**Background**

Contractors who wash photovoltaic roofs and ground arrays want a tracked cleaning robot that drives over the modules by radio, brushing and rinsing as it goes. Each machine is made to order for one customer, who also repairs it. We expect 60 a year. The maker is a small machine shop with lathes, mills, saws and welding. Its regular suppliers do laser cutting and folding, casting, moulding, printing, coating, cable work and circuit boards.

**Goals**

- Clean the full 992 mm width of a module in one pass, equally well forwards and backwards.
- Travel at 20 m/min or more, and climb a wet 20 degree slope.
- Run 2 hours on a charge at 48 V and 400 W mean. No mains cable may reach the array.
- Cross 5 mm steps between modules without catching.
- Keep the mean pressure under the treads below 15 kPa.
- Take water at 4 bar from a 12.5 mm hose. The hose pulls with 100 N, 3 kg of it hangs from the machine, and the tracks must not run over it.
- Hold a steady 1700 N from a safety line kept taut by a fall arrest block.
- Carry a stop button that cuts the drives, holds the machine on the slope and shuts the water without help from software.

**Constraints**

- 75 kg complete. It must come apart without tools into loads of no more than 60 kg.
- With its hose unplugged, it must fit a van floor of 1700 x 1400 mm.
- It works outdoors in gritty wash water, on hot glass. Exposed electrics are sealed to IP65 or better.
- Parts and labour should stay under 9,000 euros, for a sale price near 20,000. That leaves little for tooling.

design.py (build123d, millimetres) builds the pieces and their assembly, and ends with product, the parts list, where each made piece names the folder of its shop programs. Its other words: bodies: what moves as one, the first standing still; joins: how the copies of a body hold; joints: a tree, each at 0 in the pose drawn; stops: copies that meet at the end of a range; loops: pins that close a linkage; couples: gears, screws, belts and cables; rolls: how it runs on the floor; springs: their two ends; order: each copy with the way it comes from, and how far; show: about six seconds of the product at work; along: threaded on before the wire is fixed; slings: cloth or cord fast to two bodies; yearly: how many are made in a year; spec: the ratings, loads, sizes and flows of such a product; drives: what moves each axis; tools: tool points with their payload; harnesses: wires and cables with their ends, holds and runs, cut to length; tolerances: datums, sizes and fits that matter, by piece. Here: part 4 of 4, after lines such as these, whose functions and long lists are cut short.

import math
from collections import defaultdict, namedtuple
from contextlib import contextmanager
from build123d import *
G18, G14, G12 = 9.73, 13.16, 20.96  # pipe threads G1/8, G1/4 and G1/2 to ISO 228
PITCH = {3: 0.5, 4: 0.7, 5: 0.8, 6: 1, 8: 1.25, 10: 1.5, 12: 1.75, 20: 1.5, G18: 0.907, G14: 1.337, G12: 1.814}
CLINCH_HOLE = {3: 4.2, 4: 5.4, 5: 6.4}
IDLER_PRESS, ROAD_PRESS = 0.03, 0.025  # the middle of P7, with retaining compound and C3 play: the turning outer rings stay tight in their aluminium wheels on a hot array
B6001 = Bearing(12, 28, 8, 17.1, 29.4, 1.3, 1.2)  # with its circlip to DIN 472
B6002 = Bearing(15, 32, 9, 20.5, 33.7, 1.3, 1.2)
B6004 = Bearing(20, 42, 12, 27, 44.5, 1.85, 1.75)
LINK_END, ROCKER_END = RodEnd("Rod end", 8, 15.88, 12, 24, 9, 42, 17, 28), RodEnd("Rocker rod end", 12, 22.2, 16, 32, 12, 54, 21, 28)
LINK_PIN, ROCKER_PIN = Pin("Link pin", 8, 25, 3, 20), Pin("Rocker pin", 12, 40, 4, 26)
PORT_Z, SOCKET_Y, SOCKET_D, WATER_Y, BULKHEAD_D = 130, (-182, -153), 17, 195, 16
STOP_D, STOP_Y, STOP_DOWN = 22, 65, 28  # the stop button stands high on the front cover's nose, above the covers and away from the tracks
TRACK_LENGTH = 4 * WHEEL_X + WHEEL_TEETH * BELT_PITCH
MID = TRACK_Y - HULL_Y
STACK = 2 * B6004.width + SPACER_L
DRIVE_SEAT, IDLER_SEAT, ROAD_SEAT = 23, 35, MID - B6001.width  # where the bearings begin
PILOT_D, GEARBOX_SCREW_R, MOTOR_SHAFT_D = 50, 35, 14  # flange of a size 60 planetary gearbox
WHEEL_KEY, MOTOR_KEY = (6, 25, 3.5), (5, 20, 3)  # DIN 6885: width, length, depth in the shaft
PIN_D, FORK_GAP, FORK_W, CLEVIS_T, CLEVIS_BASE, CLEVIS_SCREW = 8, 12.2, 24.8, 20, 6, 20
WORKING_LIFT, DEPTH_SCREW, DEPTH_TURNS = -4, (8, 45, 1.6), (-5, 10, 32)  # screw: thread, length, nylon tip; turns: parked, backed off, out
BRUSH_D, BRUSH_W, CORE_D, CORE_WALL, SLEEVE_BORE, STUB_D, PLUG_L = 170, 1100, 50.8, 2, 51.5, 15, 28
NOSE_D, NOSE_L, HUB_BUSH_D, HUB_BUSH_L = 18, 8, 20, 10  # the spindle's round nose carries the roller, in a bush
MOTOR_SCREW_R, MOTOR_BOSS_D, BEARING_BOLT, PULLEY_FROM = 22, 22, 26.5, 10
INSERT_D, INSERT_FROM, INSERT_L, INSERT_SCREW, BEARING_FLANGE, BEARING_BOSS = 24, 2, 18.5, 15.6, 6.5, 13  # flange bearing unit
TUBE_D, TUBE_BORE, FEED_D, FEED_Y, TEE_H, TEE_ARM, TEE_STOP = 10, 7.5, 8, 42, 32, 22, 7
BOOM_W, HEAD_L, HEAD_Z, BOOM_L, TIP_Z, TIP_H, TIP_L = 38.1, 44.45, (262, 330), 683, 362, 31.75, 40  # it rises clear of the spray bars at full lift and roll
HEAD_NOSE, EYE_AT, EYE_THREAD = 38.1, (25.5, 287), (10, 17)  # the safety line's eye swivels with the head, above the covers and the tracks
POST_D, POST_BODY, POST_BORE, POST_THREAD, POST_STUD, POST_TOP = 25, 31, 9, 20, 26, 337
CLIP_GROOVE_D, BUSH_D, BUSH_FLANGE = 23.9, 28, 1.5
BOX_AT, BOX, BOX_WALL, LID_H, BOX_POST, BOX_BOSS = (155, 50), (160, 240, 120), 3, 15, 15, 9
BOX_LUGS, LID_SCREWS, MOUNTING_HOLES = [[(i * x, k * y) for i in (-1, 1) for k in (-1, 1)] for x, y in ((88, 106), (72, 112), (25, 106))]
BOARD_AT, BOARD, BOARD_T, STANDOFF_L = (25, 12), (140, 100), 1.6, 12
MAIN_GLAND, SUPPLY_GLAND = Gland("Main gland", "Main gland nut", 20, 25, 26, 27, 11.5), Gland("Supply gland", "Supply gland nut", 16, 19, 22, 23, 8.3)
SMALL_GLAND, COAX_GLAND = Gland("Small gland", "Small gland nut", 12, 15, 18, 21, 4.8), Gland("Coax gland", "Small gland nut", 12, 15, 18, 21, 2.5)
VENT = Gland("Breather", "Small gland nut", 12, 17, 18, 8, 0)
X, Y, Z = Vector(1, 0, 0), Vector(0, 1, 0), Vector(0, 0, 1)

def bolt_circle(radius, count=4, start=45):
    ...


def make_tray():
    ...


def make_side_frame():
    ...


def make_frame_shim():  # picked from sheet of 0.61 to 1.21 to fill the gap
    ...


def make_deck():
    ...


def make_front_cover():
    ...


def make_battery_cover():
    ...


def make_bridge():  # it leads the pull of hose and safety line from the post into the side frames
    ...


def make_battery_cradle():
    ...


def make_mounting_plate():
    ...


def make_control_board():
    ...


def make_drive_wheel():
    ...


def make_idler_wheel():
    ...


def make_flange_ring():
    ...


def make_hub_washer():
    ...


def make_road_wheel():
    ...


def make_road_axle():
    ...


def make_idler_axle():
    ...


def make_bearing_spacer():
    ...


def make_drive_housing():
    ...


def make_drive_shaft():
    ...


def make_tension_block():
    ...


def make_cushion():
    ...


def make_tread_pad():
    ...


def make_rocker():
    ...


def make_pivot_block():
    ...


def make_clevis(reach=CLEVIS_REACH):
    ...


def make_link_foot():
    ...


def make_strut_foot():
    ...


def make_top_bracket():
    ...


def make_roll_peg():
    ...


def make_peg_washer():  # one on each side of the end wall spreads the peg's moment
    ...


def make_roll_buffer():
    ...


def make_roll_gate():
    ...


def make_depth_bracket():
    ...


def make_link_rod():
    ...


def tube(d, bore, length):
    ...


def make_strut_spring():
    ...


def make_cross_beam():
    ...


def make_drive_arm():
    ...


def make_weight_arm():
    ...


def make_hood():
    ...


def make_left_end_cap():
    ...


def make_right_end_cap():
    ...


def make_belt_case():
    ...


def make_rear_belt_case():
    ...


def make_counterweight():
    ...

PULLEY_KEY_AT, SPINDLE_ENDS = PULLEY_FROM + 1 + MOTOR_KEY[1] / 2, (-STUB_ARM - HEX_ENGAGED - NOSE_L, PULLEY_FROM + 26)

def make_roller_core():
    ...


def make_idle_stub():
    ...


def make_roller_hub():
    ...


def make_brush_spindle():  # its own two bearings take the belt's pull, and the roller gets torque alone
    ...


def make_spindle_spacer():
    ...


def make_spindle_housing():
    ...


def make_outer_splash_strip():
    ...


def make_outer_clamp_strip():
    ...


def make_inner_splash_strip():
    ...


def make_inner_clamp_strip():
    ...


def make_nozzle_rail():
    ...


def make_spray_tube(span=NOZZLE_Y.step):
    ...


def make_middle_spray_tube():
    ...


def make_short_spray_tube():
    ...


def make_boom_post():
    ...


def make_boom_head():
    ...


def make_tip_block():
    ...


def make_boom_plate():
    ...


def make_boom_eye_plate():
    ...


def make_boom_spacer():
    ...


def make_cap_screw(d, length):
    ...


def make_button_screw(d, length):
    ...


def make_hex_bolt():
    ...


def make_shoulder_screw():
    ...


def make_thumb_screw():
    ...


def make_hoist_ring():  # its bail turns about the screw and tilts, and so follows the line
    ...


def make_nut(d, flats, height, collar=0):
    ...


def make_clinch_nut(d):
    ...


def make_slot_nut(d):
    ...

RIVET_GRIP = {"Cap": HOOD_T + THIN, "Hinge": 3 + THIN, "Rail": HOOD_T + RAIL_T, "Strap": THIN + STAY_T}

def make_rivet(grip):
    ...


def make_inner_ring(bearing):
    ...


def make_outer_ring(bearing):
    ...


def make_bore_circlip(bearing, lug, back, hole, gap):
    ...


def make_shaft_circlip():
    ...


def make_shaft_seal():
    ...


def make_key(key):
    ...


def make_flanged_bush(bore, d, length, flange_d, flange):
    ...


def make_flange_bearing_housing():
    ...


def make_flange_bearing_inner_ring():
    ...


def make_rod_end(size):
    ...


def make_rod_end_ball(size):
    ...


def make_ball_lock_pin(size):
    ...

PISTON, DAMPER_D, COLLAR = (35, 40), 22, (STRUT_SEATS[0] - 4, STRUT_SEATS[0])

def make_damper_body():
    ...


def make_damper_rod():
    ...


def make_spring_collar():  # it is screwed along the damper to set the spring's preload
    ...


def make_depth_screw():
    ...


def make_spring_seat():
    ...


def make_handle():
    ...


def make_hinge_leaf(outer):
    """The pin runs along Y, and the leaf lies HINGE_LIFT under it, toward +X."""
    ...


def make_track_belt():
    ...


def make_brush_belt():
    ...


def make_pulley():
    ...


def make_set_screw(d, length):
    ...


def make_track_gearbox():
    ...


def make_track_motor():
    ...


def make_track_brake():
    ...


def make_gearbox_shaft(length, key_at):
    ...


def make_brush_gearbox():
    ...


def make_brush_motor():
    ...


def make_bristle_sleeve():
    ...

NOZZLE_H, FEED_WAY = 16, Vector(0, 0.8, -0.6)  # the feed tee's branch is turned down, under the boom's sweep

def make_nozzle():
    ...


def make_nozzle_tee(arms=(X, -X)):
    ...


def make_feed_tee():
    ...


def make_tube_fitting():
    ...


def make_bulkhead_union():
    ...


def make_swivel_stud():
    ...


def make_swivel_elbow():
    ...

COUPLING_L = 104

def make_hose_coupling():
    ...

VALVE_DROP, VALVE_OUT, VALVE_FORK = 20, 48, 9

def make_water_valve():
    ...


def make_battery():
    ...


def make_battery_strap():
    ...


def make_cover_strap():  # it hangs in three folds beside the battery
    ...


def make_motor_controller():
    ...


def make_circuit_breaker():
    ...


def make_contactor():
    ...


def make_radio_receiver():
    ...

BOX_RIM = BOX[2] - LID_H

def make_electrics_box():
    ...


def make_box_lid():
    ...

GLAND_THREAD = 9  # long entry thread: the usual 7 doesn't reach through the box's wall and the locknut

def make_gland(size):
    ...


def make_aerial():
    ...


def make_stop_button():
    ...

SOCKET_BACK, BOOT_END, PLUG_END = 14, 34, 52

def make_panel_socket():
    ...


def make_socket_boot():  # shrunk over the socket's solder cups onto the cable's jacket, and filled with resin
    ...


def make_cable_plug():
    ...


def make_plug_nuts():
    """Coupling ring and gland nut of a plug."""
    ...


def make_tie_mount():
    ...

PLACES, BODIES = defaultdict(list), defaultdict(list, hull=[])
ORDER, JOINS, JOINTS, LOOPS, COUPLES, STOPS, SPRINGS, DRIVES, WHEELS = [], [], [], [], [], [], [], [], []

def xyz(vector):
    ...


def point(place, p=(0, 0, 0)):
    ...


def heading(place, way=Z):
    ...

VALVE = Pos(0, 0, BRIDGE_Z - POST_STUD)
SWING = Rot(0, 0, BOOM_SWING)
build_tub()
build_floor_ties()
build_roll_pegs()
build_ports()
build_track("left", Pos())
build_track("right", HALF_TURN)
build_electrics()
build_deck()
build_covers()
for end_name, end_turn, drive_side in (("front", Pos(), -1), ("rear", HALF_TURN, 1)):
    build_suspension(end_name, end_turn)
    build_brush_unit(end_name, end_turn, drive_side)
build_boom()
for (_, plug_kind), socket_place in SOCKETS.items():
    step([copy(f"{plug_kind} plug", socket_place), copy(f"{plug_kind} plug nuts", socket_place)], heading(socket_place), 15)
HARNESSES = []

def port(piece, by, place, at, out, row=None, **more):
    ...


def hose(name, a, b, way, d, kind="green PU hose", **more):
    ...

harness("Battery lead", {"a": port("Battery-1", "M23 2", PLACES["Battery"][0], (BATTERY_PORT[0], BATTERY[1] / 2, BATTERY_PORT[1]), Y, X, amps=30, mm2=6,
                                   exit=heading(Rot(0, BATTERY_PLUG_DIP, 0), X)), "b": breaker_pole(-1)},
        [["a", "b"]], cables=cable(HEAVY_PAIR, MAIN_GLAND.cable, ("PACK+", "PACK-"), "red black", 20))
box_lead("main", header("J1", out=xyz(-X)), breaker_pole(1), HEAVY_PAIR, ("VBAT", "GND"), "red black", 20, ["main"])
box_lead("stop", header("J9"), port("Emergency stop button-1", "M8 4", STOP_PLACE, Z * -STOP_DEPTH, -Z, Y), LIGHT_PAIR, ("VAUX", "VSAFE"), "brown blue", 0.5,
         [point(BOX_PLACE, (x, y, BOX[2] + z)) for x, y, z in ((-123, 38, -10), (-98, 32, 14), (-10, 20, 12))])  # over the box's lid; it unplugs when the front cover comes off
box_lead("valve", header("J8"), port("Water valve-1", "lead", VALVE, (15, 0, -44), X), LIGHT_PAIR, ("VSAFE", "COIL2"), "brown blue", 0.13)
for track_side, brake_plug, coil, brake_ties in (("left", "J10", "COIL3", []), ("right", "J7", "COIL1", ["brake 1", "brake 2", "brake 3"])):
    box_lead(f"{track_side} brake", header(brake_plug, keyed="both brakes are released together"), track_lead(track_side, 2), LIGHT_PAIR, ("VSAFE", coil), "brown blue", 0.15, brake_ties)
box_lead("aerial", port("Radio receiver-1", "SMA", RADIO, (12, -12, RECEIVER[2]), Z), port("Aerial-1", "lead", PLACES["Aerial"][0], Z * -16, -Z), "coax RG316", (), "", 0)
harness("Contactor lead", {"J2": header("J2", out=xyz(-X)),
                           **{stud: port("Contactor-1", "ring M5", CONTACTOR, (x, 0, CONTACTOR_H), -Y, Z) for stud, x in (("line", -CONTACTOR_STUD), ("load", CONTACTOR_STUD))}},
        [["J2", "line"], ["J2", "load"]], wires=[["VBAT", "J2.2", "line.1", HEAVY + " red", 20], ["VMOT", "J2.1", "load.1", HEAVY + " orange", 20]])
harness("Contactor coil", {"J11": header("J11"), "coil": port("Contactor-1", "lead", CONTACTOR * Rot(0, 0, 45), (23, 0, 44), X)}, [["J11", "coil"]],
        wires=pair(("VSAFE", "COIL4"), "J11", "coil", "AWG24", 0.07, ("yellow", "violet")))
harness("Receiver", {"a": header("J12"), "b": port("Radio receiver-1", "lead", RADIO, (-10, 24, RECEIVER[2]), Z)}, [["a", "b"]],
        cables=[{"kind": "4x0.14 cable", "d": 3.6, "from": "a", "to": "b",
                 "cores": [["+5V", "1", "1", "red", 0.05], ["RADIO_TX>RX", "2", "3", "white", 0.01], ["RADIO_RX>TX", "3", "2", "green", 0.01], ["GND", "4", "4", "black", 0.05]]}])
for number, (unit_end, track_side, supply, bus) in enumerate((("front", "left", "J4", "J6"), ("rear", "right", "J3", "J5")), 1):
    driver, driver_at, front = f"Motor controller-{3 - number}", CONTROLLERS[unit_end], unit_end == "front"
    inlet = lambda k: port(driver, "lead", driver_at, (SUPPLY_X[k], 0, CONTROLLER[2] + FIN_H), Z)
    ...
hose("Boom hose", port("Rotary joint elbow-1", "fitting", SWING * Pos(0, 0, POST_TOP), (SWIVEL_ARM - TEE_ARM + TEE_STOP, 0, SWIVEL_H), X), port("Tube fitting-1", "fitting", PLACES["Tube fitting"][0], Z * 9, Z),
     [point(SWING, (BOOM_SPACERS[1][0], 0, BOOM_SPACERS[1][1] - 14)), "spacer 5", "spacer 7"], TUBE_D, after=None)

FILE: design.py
hose("Supply hose", port("Hose coupling-1", "fitting", PLACES["Hose coupling"][0], Z * COUPLING_L, Z),
     {"by": "open", "body": "boom", "at": point(SWING, (BOOM_L + COUPLING_L + 180, -20, TIP_Z - 38)), "out": heading(SWING, (-0.93, 0.17, 0.32))}, [], 16, "clear PVC hose", after=None)


# ---------------------------------------------------------------- Pieces
AL_SHEET, AL_BAR, STAINLESS = "aluminium 5052-H32", "aluminium 6061-T6", "stainless steel 303"
RED, GREEN, BLACK, GOLD, DARK, STEEL = "#ee4f3c paint", "#7cc582 paint", "#1c1c1e paint", "#d09a22 anodised aluminium", "#1e1e20 anodised aluminium", "stainless steel"
MADE = [
    (AL_SHEET, RED, ["Tray", "Deck", "Front cover", "Battery cover"]),
    (AL_BAR, RED, ["Side frame"]),
    (AL_SHEET, GREEN, ["Hood", "Left end cap", "Right end cap"]),
    (AL_BAR, GOLD, ["Drive wheel", "Idler wheel", "Road wheel", "Flange ring", "Hub washer"]),
    (AL_BAR, DARK, ["Rocker", "Pivot block", "Clevis", "Link foot", "Strut foot", "Top bracket", "Depth bracket", "Link rod", "Drive arm", "Weight arm", "Nozzle rail",
                    "Boom head", "Tip block", "Boom plate", "Boom eye plate", "Boom spacer", "Roll peg", "Peg washer", "Roll gate", "Outer clamp strip"]),
    ("aluminium 6063-T6", DARK, ["Cross beam"]),
    (AL_BAR, "anodised aluminium", ["Drive housing", "Spindle housing", "Tension block", "Roller core", "Inner clamp strip"]),
    (AL_SHEET, "anodised aluminium", ["Battery cradle", "Mounting plate", "Frame shim"]),
    (STAINLESS, STEEL, ["Road axle", "Idler axle", "Drive shaft", "Bearing spacer", "Brush spindle", "Spindle spacer", "Roller hub", "Idle stub", "Counterweight"]),
    (STAINLESS, BLACK, ["Boom post"]),
    (AL_BAR, BLACK, ["Bridge"]),
    ("spring steel", "#3a3634 paint", ["Strut spring"]),
    ("foam", "#ff6a14 foam", ["Cushion"]),
    ("rubber CR", "#38383a rubber", ["Tread pad"]),
    ("TPU", "black rubber", ["Roll buffer"]),
    ("rubber EPDM", "#cfcdc6 rubber", ["Outer splash strip", "Inner splash strip"]),
    ("TPU", "#2fb596 plastic", ["Spray tube", "Middle spray tube", "Short spray tube"]),
    ("PA12", "#2e2e2e plastic", ["Belt case", "Rear belt case"]),
    ("FR4", "green", ["Control board"]),
]


def thread(male, d, start, end, pitch=None):
    start, end = [xyz(Z * p if isinstance(p, (int, float)) else p) for p in (start, end)]
    return {"male": male, "d": d, "pitch": pitch or PITCH[d], "from": start, "to": end}


def bought(name, material="stainless steel 304", finish=STEEL, grams=None, *threads, **more):
    return {"bought": name, "material": material, "finish": finish, **({"grams": grams} if grams else {}), **({"threads": list(threads)} if threads else {}), **more}


TRACK_MOTOR = "brushless planetary gear motor 48 V 200 W, 3000 rpm, 50:1, 27 N m, Hall encoder, spring-applied brake 1 N m, IP65"
BRUSH_MOTOR = "brushless planetary gear motor 48 V 150 W, 3000 rpm, 12:1, 5 N m, Hall encoder, IP65"
DAMPER = "coil-over shock absorber 148 mm between eyes, stroke 40, with threaded preload collar and removable spring seat"
BALL_BEARING = "ball bearing {0}-2RS C3, deep groove, sealed on both sides, stainless"  # wheels and spindles run in gritty wash water
FLANGE_BEARING = "two-bolt flange bearing unit, shaft 15, bolts 53 apart, sealed self-aligning stainless insert"
ROD_END = "rod end M{0}, male, right-hand, bore {0}, {1} kN, stainless"
ROTARY_JOINT = "rotary joint, push-in elbow G1/4, 10 mm tube, 10 bar, water"
HINGE = "torque hinge 30 x 42, plastic with stainless pin, friction 0.8 N m"
ENCLOSURE = "polycarbonate enclosure 240 x 160 x 120 with lugs, brass inserts and gasketed lid, IP66, drilled for its glands"
PLASTIC = ("PA6", "black plastic")
PIECES = {
    **{name: {"folder": name.lower().replace(" ", "_"), "material": material, "finish": finish} for material, finish, names in MADE for name in names},
    **{name: bought(name.replace("Cap screw", "ISO4762").replace("Button screw", "ISO7380").replace("Set screw", "ISO4026").replace("Lock nut", "ISO7040")
                    .replace("Jam nut", "ISO4035").replace("Clinch nut", "CLINCH").removesuffix(" with thread lock")) for name in PLACES if " screw M" in name or " nut M" in name},
    "Hex bolt M5x16 with thread lock": bought("ISO4017 M5x16"),
    "Washer M5": bought("ISO7089 M5"),
    **{f"Bearing {size} {ring} ring": bought(BALL_BEARING.format(size), "stainless steel 420") for size in (6001, 6002, 6004) for ring in ("inner", "outer")},
    "Standoff": bought(f"STANDOFF M3x{STANDOFF_L}"),
    "Post nut": bought("ISO4035 M20x1.5"),
    "Large washer M5": bought("large washer ISO7093 M5, 15 x 1, stainless"),
    "Large washer M6": bought("large washer ISO7093 M6, 18 x 1.6, stainless"),
    "Safety line eye": bought("swivelling hoist ring M10 x 17, 200 kg in every direction, stainless", "stainless steel 304", STEEL, 150, thread(True, EYE_THREAD[0], 0, -EYE_THREAD[1])),
    "Shoulder screw": bought("shoulder screw 8 x 12, M6, ISO 7379, stainless", "stainless steel 304", STEEL, 12, thread(True, 6, 0, -11)),
    "Thumb screw": bought("knurled thumb screw DIN 464 M5 x 12, high head, stainless A2", "stainless steel 304", STEEL, None, thread(True, 5, 0, -12)),
    "Slot nut": bought("T-slot nut for profile, slot 8, M5, stainless", "stainless steel 304", STEEL, 10, thread(False, 5, 1.2, -5)),

    "Large slot nut": bought("T-slot nut for profile, slot 8, M8, stainless", "stainless steel 304", STEEL, 9, thread(False, 8, 1.2, -5)),
    "Depth screw": bought("set screw with nylon tip M8 x 45, socket 4, stainless", "stainless steel 304", STEEL, None, thread(True, 8, DEPTH_SCREW[2], sum(DEPTH_SCREW[1:]))),
    **{f"{kind} rivet": bought(f"RIVET 4x{grip:.2f}", AL_SHEET, "aluminium") for kind, grip in RIVET_GRIP.items()},  # named by their grip, as set
    "Bore circlip 28": bought("bore circlip DIN 472 28 x 1.2, groove 29.4 x 1.3", "stainless spring steel 301"),
    "Bore circlip 32": bought("bore circlip DIN 472 32 x 1.2, groove 33.7 x 1.3", "stainless spring steel 301"),
    "Bore circlip 42": bought("bore circlip DIN 472 42 x 1.75, groove 44.5 x 1.85", "stainless spring steel 301"),
    "Shaft circlip 25": bought("shaft circlip DIN 471 25 x 1.2, groove 23.9 x 1.3", "stainless spring steel 301"),
    "Shaft seal": bought("rotary shaft seal 25 x 42 x 7, type A, nbr", "rubber NBR", "black rubber", 12),
    "Wheel key": bought("parallel key DIN6885 A 6 x 6 x 25, stainless"),
    "Pulley key": bought("parallel key DIN6885 A 5 x 5 x 20, stainless"),
    "Rocker bush": bought("flanged plain bush 8 x 10 x 10, flange 15, plastic", "acetal (POM)", "dark grey plastic"),
    "Hub bush": bought("plain sleeve bush 18 x 20 x 10, plastic", "acetal (POM)", "dark grey plastic"),
    "Boom bush": bought("flanged plain bush 25 x 28 x 16.5, flange 35, plastic", "acetal (POM)", "white plastic"),
    "Flange bearing housing": bought(FLANGE_BEARING, grams=95),
    "Flange bearing inner ring": bought(FLANGE_BEARING, "stainless steel 420", STEEL, 32, thread(False, 4, (STUB_D / 2, 0, INSERT_SCREW), (INSERT_D / 2, 0, INSERT_SCREW))),
    "Rod end": bought(ROD_END.format(8, 10), "stainless steel 304", STEEL, 22, thread(True, 8, -LINK_END.length, -LINK_END.neck)),
    "Rod end ball": bought(ROD_END.format(8, 10), "stainless steel 420", "chrome", 10),
    "Rocker rod end": bought(ROD_END.format(12, 20), "stainless steel 420", STEEL, 62, thread(True, 12, -ROCKER_END.length, -ROCKER_END.neck)),
    "Rocker rod end ball": bought(ROD_END.format(12, 20), "stainless steel 420", "chrome", 25),
    **{pin.name: bought(f"ball lock pin {pin.d} x {pin.grip}, round handle, stainless", grams=grams) for pin, grams in ((LINK_PIN, 32), (ROCKER_PIN, 72))},
    "Damper body": bought(DAMPER, AL_BAR, DARK, 70, thread(True, DAMPER_D, COLLAR[0] - 1, 75, 1)),
    "Damper rod": bought(DAMPER, grams=60),
    "Spring seat": bought(DAMPER, AL_BAR, DARK, 6),
    "Spring collar": bought(DAMPER, AL_BAR, DARK, 6, thread(False, DAMPER_D, *COLLAR, 1)),
    "Handle": bought("bridge handle, polyamide, 117 mm centres, 1500 N", "PA6-GF30", "black plastic", 55),
    "Hinge deck leaf": bought(HINGE, "PA6-GF30", "black plastic"),
    "Hinge cover leaf": bought(HINGE, "PA6-GF30", "black plastic"),
    "Track belt": bought(f"timing belt T10, 100 wide, endless, {TRACK_LENGTH} long, polyurethane with steel cords and guide rib", "TPU", "#eee9d6 plastic", 880, flexible=True),
    "Brush belt": bought("timing belt HTD 5M, 15 wide, endless, 565 long, 113 teeth", "rubber CR", "black rubber", 29, flexible=True),
    "Timing pulley": bought("timing pulley HTD 5M, 30 teeth, 15 mm belt, bore 14, keyway", AL_BAR, "anodised aluminium", 95, thread(False, 5, (9.3, 0, 4), (16.5, 0, 4))),
    "Track motor": bought(TRACK_MOTOR, AL_BAR, BLACK, 1400),
    "Track brake": bought(TRACK_MOTOR, "mild steel S235", "zinc steel", 400),
    "Track gearbox": bought(TRACK_MOTOR, "steel C45", "steel", 1300, *[thread(False, 5, (x, y, 0), (x, y, -8)) for x, y in bolt_circle(GEARBOX_SCREW_R)]),
    "Track gearmotor shaft": bought(TRACK_MOTOR, grams=70),
    "Brush gearbox": bought(BRUSH_MOTOR, AL_BAR, "anodised aluminium", 750, *[thread(False, 5, (x, y, 0), (x, y, -12)) for x, y in bolt_circle(MOTOR_SCREW_R)]),
    "Brush motor": bought(BRUSH_MOTOR, AL_BAR, BLACK, 950),
    "Brush gearmotor shaft": bought(BRUSH_MOTOR, grams=75),
    "Bristle sleeve": bought("roller brush sleeve 170 x 1100, bore 51.5, soft nylon bristles 0.3", "PP", "#3a3632 plastic", 2000),
    "Fan nozzle": bought("flat fan nozzle G1/8, 110 degrees, 0.7 l/min at 3 bar", "brass", "brass", 22, thread(True, G18, 0, -9), thread(False, G18, NOZZLE_H, NOZZLE_H - 9)),
    "Nozzle tee": bought("push-in branch tee G1/8, 10 mm tube, swivelling, 10 bar", *PLASTIC, 22, thread(True, G18, NOZZLE_H, NOZZLE_H - 7)),
    "Nozzle elbow": bought("push-in elbow G1/8, 10 mm tube, swivelling, 10 bar", *PLASTIC, 17, thread(True, G18, NOZZLE_H, NOZZLE_H - 7)),
    "Feed tee": bought("push-in reducing tee, 10 and 8 mm tube, 10 bar", *PLASTIC, 15),
    "Tube fitting": bought("push-in fitting G1/4, 10 mm tube, straight, 10 bar", "brass", "nickel", 28, thread(True, G14, 0, -7)),
    "Bulkhead union": bought("push-in bulkhead union M16 x 1, 8 mm tube, 10 bar", *PLASTIC, 14, thread(True, BULKHEAD_D, 0, -20, 1)),
    "Bulkhead nut": bought("panel nut M16 x 1, 19 across flats", "brass", "nickel", 5, thread(False, BULKHEAD_D, 0, 4, 1)),
    "Rotary joint stud": bought(ROTARY_JOINT, "brass", "nickel", 45, thread(True, G14, 0, -8)),
    "Rotary joint elbow": bought(ROTARY_JOINT, *PLASTIC, 15),
    "Hose coupling": bought("quick hose coupling G1/2 with strainer, for 12.5 mm hose, 10 bar", "acetal (POM)", "#3c3a38 plastic", 70, thread(True, G12, 0, -10)),
    "Water valve": bought("solenoid water valve 48 V 6 W, normally shut, G1/4 inlet, two 8 mm push-in outlets, 10 bar, potted coil with lead, IP67", "PA6-GF30", "black plastic", 190, thread(True, G14, 0, 8)),
    "Battery": bought("lithium-ion battery pack 48 V 20 Ah with BMS protection, thermistor and 30 A fuse, sealed M23 power socket 30 A for 6 mm2, IP65", "ABS", "#26374f plastic", 6200),
    "Tie mount": bought("self-adhesive cable tie mount 20 x 20", *PLASTIC),
    "Battery strap": bought("hook-and-loop strap 25 x 600", "webbing", "black fabric", 20, flexible=True),
    "Cover strap": bought("polyester webbing strap 20 wide, 490 between its two eyelets", "webbing", "black fabric", 16, flexible=True),
    "Motor controller": bought("two-channel brushless motor driver 48 V, 2 x 10 A, Hall inputs, RS-485, potted, M12 sockets, IP67", AL_BAR, "anodised aluminium", 380),
    "Circuit breaker": bought("sealed two-pole DC circuit breaker and main switch 25 A 125 V, booted toggle, potted leads, IP67", "PA6 V0", "light grey plastic", 240),
    "Contactor": bought("sealed DC contactor 50 A, coil 48 V 3 W", "PBT-GF30 V0", "black plastic", 190),
    "Radio receiver": bought("radio remote control receiver 868 MHz, 5 V, serial output with fail-safe, aerial socket", "ABS", "grey plastic", 60),
    "Aerial": bought("whip antenna 868 MHz, bulkhead stud with potted lead", "TPE", "black plastic", 20, thread(True, 6.35, 0, -16, 0.706)),
    "Aerial nut": bought("panel nut 1/4-36", "brass", "nickel", None, thread(False, 6.35, 0, 2, 0.706)),
    "Emergency stop button": bought("emergency stop button 22 mm, 40 mm head, twist release, 2 NC, potted back with M8 socket, IP67", "PA6", "red plastic", 45, thread(True, STOP_D, 0, -13, 1.5)),
    "Stop button nut": bought("fixing ring M22 x 1.5, 29 across, plastic", *PLASTIC, 4, thread(False, STOP_D, 0, 6, 1.5)),
    "Socket nut": bought("panel nut M17 x 1, plastic", *PLASTIC, 2, thread(False, SOCKET_D, 0, 4, 1)),
    "Socket boot": bought("adhesive-lined heat-shrink boot, straight, 24 to 4 mm, potted with polyurethane resin", "TPE", "black rubber"),
    "Electrics box": bought(ENCLOSURE, "PC", "light grey plastic", None, *[thread(False, 4, (x, y, BOX_BOSS), (x, y, BOX_BOSS - 7.2)) for x, y in MOUNTING_HOLES],
                            *[thread(False, 4, (x, y, BOX_RIM), (x, y, BOX_RIM - 12)) for x, y in LID_SCREWS]),
    "Box lid": bought(ENCLOSURE, "PC", "light grey plastic"),
    **{gland.name: bought(f"long-thread cable gland M{gland.d} x 1.5, cable {grips} mm, nylon, IP68", *PLASTIC, None, thread(True, gland.d, 0, -GLAND_THREAD, 1.5))
       for gland, grips in ((MAIN_GLAND, "7 to 13"), (SUPPLY_GLAND, "4.5 to 10"), (SMALL_GLAND, "3.5 to 7"), (COAX_GLAND, "2 to 5"))},
    VENT.name: bought("membrane breather M12 x 1.5, nylon, IP68", *PLASTIC, None, thread(True, VENT.d, 0, -GLAND_THREAD, 1.5)),
    **{gland.nut: bought(f"gland locknut M{gland.d} x 1.5, nylon", *PLASTIC, None, thread(False, gland.d, 0, 5, 1.5)) for gland in (MAIN_GLAND, SUPPLY_GLAND, SMALL_GLAND)},
}
for plug_kind, plug_rating in (("Power", "3 pins, 500 V 10 A"), ("Signal", "5 pins, 180 V 5 A")):
    PIECES[f"{plug_kind} socket"] = bought(f"circular panel socket SP17, {plug_rating}, IP68", *PLASTIC, 10, thread(True, SOCKET_D, 0, -SOCKET_BACK, 1), thread(True, 16, 3, 13, 1))
    PIECES[f"{plug_kind} plug"] = bought(f"circular cable plug SP17, {plug_rating}, cable 6 to 10 mm, IP68", *PLASTIC, 14)
    PIECES[f"{plug_kind} plug nuts"] = bought(f"circular cable plug SP17, {plug_rating}, cable 6 to 10 mm, IP68", "PA6", "#5f86e0 plastic", 5, thread(False, 16, 5, 13, 1))


def placed(name, piece):
    return [place * piece for place in PLACES[name]]


if __name__ == "__main__":
    assembly = Compound(children=[
        *placed("Tray", make_tray()),  # Tray
        *placed("Clinch nut M5", make_clinch_nut(5)),  # Clinch nut M5
        *placed("Clinch nut M4", make_clinch_nut(4)),  # Clinch nut M4
        *placed("Standoff", tube(CLINCH_HOLE[3], 3, STANDOFF_L)),  # Standoff
        *placed("Side frame", make_side_frame()),  # Side frame
        *placed("Frame shim", make_frame_shim()),  # Frame shim
        *placed("Button screw M5x12", make_button_screw(5, 12)),  # Button screw M5x12
        *placed("Power socket", make_panel_socket()),  # Power socket
        *placed("Socket nut", make_nut(SOCKET_D, 21, 4)),  # Socket nut
        *placed("Signal socket", make_panel_socket()),  # Signal socket
        *placed("Socket boot", make_socket_boot()),  # Socket boot
        *placed("Bulkhead union", make_bulkhead_union()),  # Bulkhead union
        *placed("Bulkhead nut", make_nut(BULKHEAD_D, 19, 4)),  # Bulkhead nut
        *placed("Drive housing", make_drive_housing()),  # Drive housing
        *placed("Bearing 6004 outer ring", make_outer_ring(B6004)),  # Bearing 6004 outer ring
        *placed("Bearing 6004 inner ring", make_inner_ring(B6004)),  # Bearing 6004 inner ring
        *placed("Drive shaft", make_drive_shaft()),  # Drive shaft
        *placed("Bearing spacer", make_bearing_spacer()),  # Bearing spacer
        *placed("Bore circlip 42", make_bore_circlip(B6004, 5.9, 4.1, 2.5, 7.1)),  # Bore circlip 42
        *placed("Shaft seal", make_shaft_seal()),  # Shaft seal
        *placed("Wheel key", make_key(WHEEL_KEY)),  # Wheel key
        *placed("Track gearbox", make_track_gearbox()),  # Track gearbox
        *placed("Track gearmotor shaft", make_gearbox_shaft(28, 16.5)),  # Track gearmotor shaft
        *placed("Track motor", make_track_motor()),  # Track motor
        *placed("Track brake", make_track_brake()),  # Track brake
        *placed("Cap screw M5x30", make_cap_screw(5, 30)),  # Cap screw M5x30
        *placed("Drive wheel", make_drive_wheel()),  # Drive wheel
        *placed("Hub washer", make_hub_washer()),  # Hub washer
        *placed("Button screw M8x20 with thread lock", make_button_screw(8, 20)),  # Button screw M8x20 with thread lock
        *placed("Idler axle", make_idler_axle()),  # Idler axle
        *placed("Tension block", make_tension_block()),  # Tension block
        *placed("Lock nut M12", make_nut(12, 18, 10.8, 3.6)),  # Lock nut M12
        *placed("Cap screw M6x45", make_cap_screw(6, 45)),  # Cap screw M6x45
        *placed("Idler wheel", make_idler_wheel()),  # Idler wheel
        *placed("Road axle", make_road_axle()),  # Road axle
        *placed("Lock nut M10", make_nut(10, 16, 8.4, 3)),  # Lock nut M10
        *placed("Road wheel", make_road_wheel()),  # Road wheel
        *placed("Bearing 6001 outer ring", make_outer_ring(B6001)),  # Bearing 6001 outer ring
        *placed("Bearing 6001 inner ring", make_inner_ring(B6001)),  # Bearing 6001 inner ring
        *placed("Bore circlip 28", make_bore_circlip(B6001, 4.8, 2.9, 2, 5.4)),  # Bore circlip 28
        *placed("Large washer M5", tube(15, 5.3, 1)),  # Large washer M5
        *placed("Button screw M5x10 with thread lock", make_button_screw(5, 10)),  # Button screw M5x10 with thread lock
        *placed("Track belt", make_track_belt()),  # Track belt
        *placed("Cushion", make_cushion()),  # Cushion
        *placed("Tread pad", make_tread_pad()),  # Tread pad
        *placed("Flange ring", make_flange_ring()),  # Flange ring
        *placed("Button screw M3x8 with thread lock", make_button_screw(3, 8)),  # Button screw M3x8 with thread lock
        *placed("Tie mount", make_tie_mount()),  # Tie mount
        *placed("Battery cradle", make_battery_cradle()),  # Battery cradle
        *placed("Button screw M4x8", make_button_screw(4, 8)),  # Button screw M4x8
        *placed("Motor controller", make_motor_controller()),  # Motor controller
        *placed("Circuit breaker", make_circuit_breaker()),  # Circuit breaker
        *placed("Electrics box", make_electrics_box()),  # Electrics box
        *placed("Box lid", make_box_lid()),  # Box lid
        *placed("Cap screw M4x20", make_cap_screw(4, 20)),  # Cap screw M4x20
        *placed("Mounting plate", make_mounting_plate()),  # Mounting plate
        *placed("Main gland", make_gland(MAIN_GLAND)),  # Main gland
        *placed("Supply gland", make_gland(SUPPLY_GLAND)),  # Supply gland
        *placed("Small gland", make_gland(SMALL_GLAND)),  # Small gland
        *placed("Coax gland", make_gland(COAX_GLAND)),  # Coax gland
        *placed("Breather", make_gland(VENT)),  # Breather
        *placed("Main gland nut", make_nut(MAIN_GLAND.d, MAIN_GLAND.nut_flats, 5)),  # Main gland nut
        *placed("Supply gland nut", make_nut(SUPPLY_GLAND.d, SUPPLY_GLAND.nut_flats, 5)),  # Supply gland nut
        *placed("Small gland nut", make_nut(SMALL_GLAND.d, SMALL_GLAND.nut_flats, 5)),  # Small gland nut
        *placed("Contactor", make_contactor()),  # Contactor
        *placed("Radio receiver", make_radio_receiver()),  # Radio receiver
        *placed("Cap screw M4x10", make_cap_screw(4, 10)),  # Cap screw M4x10
        *placed("Control board", make_control_board()),  # Control board
        *placed("Deck", make_deck()),  # Deck
        *placed("Handle", make_handle()),  # Handle
        *placed("Cap screw M5x20", make_cap_screw(5, 20)),  # Cap screw M5x20
        *placed("Bridge", make_bridge()),  # Bridge
        *placed("Cap screw M5x25", make_cap_screw(5, 25)),  # Cap screw M5x25
        *placed("Boom post", make_boom_post()),  # Boom post
        *placed("Post nut", make_nut(POST_THREAD, 30, 10)),  # Post nut
        *placed("Emergency stop button", make_stop_button()),  # Emergency stop button
        *placed("Stop button nut", tube(29, STOP_D, 6)),  # Stop button nut
        *placed("Aerial", make_aerial()),  # Aerial
        *placed("Aerial nut", make_nut(6.35, 9, 2)),  # Aerial nut
        *placed("Water valve", make_water_valve()),  # Water valve
        *placed("Cover strap", make_cover_strap()),  # Cover strap
        *placed("Battery", make_battery()),  # Battery
        *placed("Battery strap", make_battery_strap()),  # Battery strap
        *placed("Front cover", make_front_cover()),  # Front cover
        *placed("Battery cover", make_battery_cover()),  # Battery cover
        *placed("Hinge deck leaf", make_hinge_leaf(True)),  # Hinge deck leaf
        *placed("Hinge cover leaf", make_hinge_leaf(False)),  # Hinge cover leaf
        *placed("Hinge rivet", make_rivet(RIVET_GRIP["Hinge"])),  # Hinge rivet
        *placed("Button screw M4x12", make_button_screw(4, 12)),  # Button screw M4x12
        *placed("Strap rivet", make_rivet(RIVET_GRIP["Strap"])),  # Strap rivet
        *placed("Thumb screw", make_thumb_screw()),  # Thumb screw
        *placed("Clevis", make_clevis()),  # Clevis
        *placed("Cap screw M5x12", make_cap_screw(5, 12)),  # Cap screw M5x12
        *placed("Link foot", make_link_foot()),  # Link foot
        *placed("Strut foot", make_strut_foot()),  # Strut foot
        *placed("Damper body", make_damper_body()),  # Damper body
        *placed("Damper rod", make_damper_rod()),  # Damper rod
        *placed("Strut spring", make_strut_spring()),  # Strut spring
        *placed("Spring seat", make_spring_seat()),  # Spring seat
        *placed("Spring collar", make_spring_collar()),  # Spring collar
        *placed("Cap screw M8x35", make_cap_screw(8, 35)),  # Cap screw M8x35
        *placed("Lock nut M8", make_nut(8, 13, 6.8, 2.4)),  # Lock nut M8
        *placed("Rocker", make_rocker()),  # Rocker
        *placed("Rocker rod end", make_rod_end(ROCKER_END)),  # Rocker rod end
        *placed("Rocker rod end ball", make_rod_end_ball(ROCKER_END)),  # Rocker rod end ball
        *placed("Jam nut M12", make_nut(12, 18, 6)),  # Jam nut M12
        *placed("Pivot block", make_pivot_block()),  # Pivot block
        *placed("Rocker bush", make_flanged_bush(PIN_D + 0.04, 10, 10, 15, 1)),  # Rocker bush
        *placed("Shoulder screw", make_shoulder_screw()),  # Shoulder screw
        *placed("Button screw M5x16 with thread lock", make_button_screw(5, 16)),  # Button screw M5x16 with thread lock
        *placed("Cap screw M8x50", make_cap_screw(8, 50)),  # Cap screw M8x50
        *placed("Cross beam", make_cross_beam()),  # Cross beam
        *placed("Slot nut", make_slot_nut(5)),  # Slot nut
        *placed("Large slot nut", make_slot_nut(8)),  # Large slot nut
        *placed("Cap screw M5x14", make_cap_screw(5, 14)),  # Cap screw M5x14
        *placed("Top bracket", make_top_bracket()),  # Top bracket
        *placed("Cap screw M8x16", make_cap_screw(8, 16)),  # Cap screw M8x16
        *placed("Roll gate", make_roll_gate()),  # Roll gate
        *placed("Roll peg", make_roll_peg()),  # Roll peg
        *placed("Roll buffer", make_roll_buffer()),  # Roll buffer
        *placed("Peg washer", make_peg_washer()),  # Peg washer
        *placed("Cap screw M12x40 with thread lock", make_cap_screw(12, 40)),  # Cap screw M12x40 with thread lock
        *placed("Depth bracket", make_depth_bracket()),  # Depth bracket
        *placed("Cap screw M5x18", make_cap_screw(5, 18)),  # Cap screw M5x18
        *placed("Depth screw", make_depth_screw()),  # Depth screw
        *placed("Link rod", make_link_rod()),  # Link rod
        *placed("Rod end", make_rod_end(LINK_END)),  # Rod end
        *placed("Rod end ball", make_rod_end_ball(LINK_END)),  # Rod end ball
        *placed("Jam nut M8", make_nut(8, 13, 4)),  # Jam nut M8
        *placed("Inner splash strip", make_inner_splash_strip()),  # Inner splash strip
        *placed("Inner clamp strip", make_inner_clamp_strip()),  # Inner clamp strip
        *placed("Drive arm", make_drive_arm()),  # Drive arm
        *placed("Flange bearing housing", make_flange_bearing_housing()),  # Flange bearing housing
        *placed("Flange bearing inner ring", make_flange_bearing_inner_ring()),  # Flange bearing inner ring
        *placed("Cap screw M6x14 with thread lock", make_cap_screw(6, 14)),  # Cap screw M6x14 with thread lock
        *placed("Button screw M8x25 with thread lock", make_button_screw(8, 25)),  # Button screw M8x25 with thread lock
        *placed("Roller core", make_roller_core()),  # Roller core
        *placed("Bristle sleeve", make_bristle_sleeve()),  # Bristle sleeve
        *placed("Roller hub", make_roller_hub()),  # Roller hub
        *placed("Hub bush", tube(HUB_BUSH_D, NOSE_D + 0.04, HUB_BUSH_L)),  # Hub bush
        *placed("Cap screw M5x12 with thread lock", make_cap_screw(5, 12)),  # Cap screw M5x12 with thread lock
        *placed("Spindle housing", make_spindle_housing()),  # Spindle housing
        *placed("Brush spindle", make_brush_spindle()),  # Brush spindle
        *placed("Spindle spacer", make_spindle_spacer()),  # Spindle spacer
        *placed("Bearing 6002 outer ring", make_outer_ring(B6002)),  # Bearing 6002 outer ring
        *placed("Bearing 6002 inner ring", make_inner_ring(B6002)),  # Bearing 6002 inner ring
        *placed("Bore circlip 32", make_bore_circlip(B6002, 5.4, 3.2, 2.5, 6)),  # Bore circlip 32
        *placed("Idle stub", make_idle_stub()),  # Idle stub
        *placed("Large washer M6", tube(18, 6.4, 1.6)),  # Large washer M6
        *placed("Weight arm", make_weight_arm()),  # Weight arm
        *placed("Set screw M4x5", make_set_screw(4, 5)),  # Set screw M4x5
        *placed("Counterweight", make_counterweight()),  # Counterweight
        *placed("Brush gearbox", make_brush_gearbox()),  # Brush gearbox
        *placed("Brush motor", make_brush_motor()),  # Brush motor
        *placed("Brush gearmotor shaft", make_gearbox_shaft(35, PULLEY_KEY_AT)),  # Brush gearmotor shaft
        *placed("Washer M5", tube(10, 5.3, 1)),  # Washer M5
        *placed("Hex bolt M5x16 with thread lock", make_hex_bolt()),  # Hex bolt M5x16 with thread lock
        *placed("Pulley key", make_key(MOTOR_KEY)),  # Pulley key
        *placed("Timing pulley", make_pulley()),  # Timing pulley
        *placed("Set screw M5x6", make_set_screw(5, 6)),  # Set screw M5x6
        *placed("Brush belt", make_brush_belt()),  # Brush belt
        *placed("Hood", make_hood()),  # Hood
        *placed("Left end cap", make_left_end_cap()),  # Left end cap
        *placed("Right end cap", make_right_end_cap()),  # Right end cap
        *placed("Cap rivet", make_rivet(RIVET_GRIP["Cap"])),  # Cap rivet
        *placed("Outer splash strip", make_outer_splash_strip()),  # Outer splash strip
        *placed("Outer clamp strip", make_outer_clamp_strip()),  # Outer clamp strip
        *placed("Button screw M4x10 with thread lock", make_button_screw(4, 10)),  # Button screw M4x10 with thread lock
        *placed("Nozzle rail", make_nozzle_rail()),  # Nozzle rail
        *placed("Rail rivet", make_rivet(RIVET_GRIP["Rail"])),  # Rail rivet
        *placed("Fan nozzle", make_nozzle()),  # Fan nozzle
        *placed("Nozzle elbow", make_nozzle_tee([X])),  # Nozzle elbow
        *placed("Spray tube", make_spray_tube()),  # Spray tube
        *placed("Nozzle tee", make_nozzle_tee()),  # Nozzle tee
        *placed("Middle spray tube", make_middle_spray_tube()),  # Middle spray tube
        *placed("Feed tee", make_feed_tee()),  # Feed tee
        *placed("Short spray tube", make_short_spray_tube()),  # Short spray tube
        *placed("Belt case", make_belt_case()),  # Belt case
        *placed("Rear belt case", make_rear_belt_case()),  # Rear belt case
        *placed("Cap screw M4x50 with thread lock", make_cap_screw(4, 50)),  # Cap screw M4x50 with thread lock
        *placed("Link pin", make_ball_lock_pin(LINK_PIN)),  # Link pin
        *placed("Rocker pin", make_ball_lock_pin(ROCKER_PIN)),  # Rocker pin
        *placed("Boom head", make_boom_head()),  # Boom head
        *placed("Boom bush", make_flanged_bush(POST_D + 0.04, BUSH_D, 16.5, 35, BUSH_FLANGE)),  # Boom bush
        *placed("Boom plate", make_boom_plate()),  # Boom plate
        *placed("Boom eye plate", make_boom_eye_plate()),  # Boom eye plate
        *placed("Tip block", make_tip_block()),  # Tip block
        *placed("Tube fitting", make_tube_fitting()),  # Tube fitting
        *placed("Boom spacer", make_boom_spacer()),  # Boom spacer
        *placed("Safety line eye", make_hoist_ring()),  # Safety line eye
        *placed("Hose coupling", make_hose_coupling()),  # Hose coupling
        *placed("Shaft circlip 25", make_shaft_circlip()),  # Shaft circlip 25
        *placed("Rotary joint stud", make_swivel_stud()),  # Rotary joint stud
        *placed("Rotary joint elbow", make_swivel_elbow()),  # Rotary joint elbow
        *placed("Power plug", make_cable_plug()),  # Power plug
        *placed("Power plug nuts", make_plug_nuts()),  # Power plug nuts
        *placed("Signal plug", make_cable_plug()),  # Signal plug
        *placed("Signal plug nuts", make_plug_nuts()),  # Signal plug nuts
    ])

product = {
    "name": "Tracked solar panel cleaning robot",
    "yearly": 60,
    "pieces": PIECES,
    "bodies": dict(BODIES),
    "joins": JOINS,
    "joints": JOINTS,
    "loops": LOOPS,
    "couples": COUPLES,
    "stops": STOPS,
    "springs": SPRINGS,
    "slings": [["Cover strap-1", "hull", "battery cover"]],
    "drives": DRIVES,
    "tools": [{"on": "Hose coupling-1", "at": point(SWING, (BOOM_L + COUPLING_L, 0, TIP_Z)), "payload_kg": 3}],  # the boom carries the hanging length of full hose
    "rolls": {"along": [1, 0, 0], "wheels": WHEELS},
    "tolerances": {"Idler wheel": {"features": [{"at": [0, 0, IDLER_SEAT + STACK / 2], "d": B6004.outside - IDLER_PRESS, "size": "JS6"}]},
                   "Road wheel": {"features": [{"at": [0, 0, MID], "d": B6001.outside - ROAD_PRESS, "size": "JS6"}]}},
    "harnesses": HARNESSES,
    "order": ORDER,
    "show": [
        {"move": {"roll": 500, "front brush motor": 1440, "rear brush motor": 1440, "boom": 187}, "seconds": 3, "steady": True},
        {"move": {"front lift": 24, "rear lift": 24, "front brush unit.turn": 4, "rear brush unit.turn": 4, "front brush motor": 1800, "rear brush motor": 1800}, "seconds": 1},
        {"move": {"front lift": 0, "rear lift": 0, "front brush unit.turn": 0, "rear brush unit.turn": 0, "front brush motor": 2160, "rear brush motor": 2160}, "seconds": 1},
        {"move": {"roll": 0, "front brush motor": 3240, "rear brush motor": 3240, "boom": 0}, "seconds": 2, "steady": True},
    ],
    "spec": {"grams": 75000, "volts": 48, "watts": 400, "run_hours": 2, "use": "outdoor, wet",
             "loads": [{"on": "Tip block-1", "newtons": 100, "way": [1, 0, -0.3]},
                       {"on": "Safety line eye-1", "newtons": 1700, "way": heading(SWING, Y)}],  # twice the robot's weight, on a line that a fall arrest block keeps taut
             "flows": [{"of": "water", "bar": 4, "in": point(PLACES["Rotary joint stud"][0], Z * 20), "out": point(VALVE, (VALVE_FORK, 20, -VALVE_DROP)), "bore": 5},
                       {"of": "water", "bar": 4, "in": point(PLACES["Feed tee"][0], Z * TEE_H + FEED_WAY * 5), "out": point(PLACES["Fan nozzle"][0], Z * -3), "bore": 4}]},
}
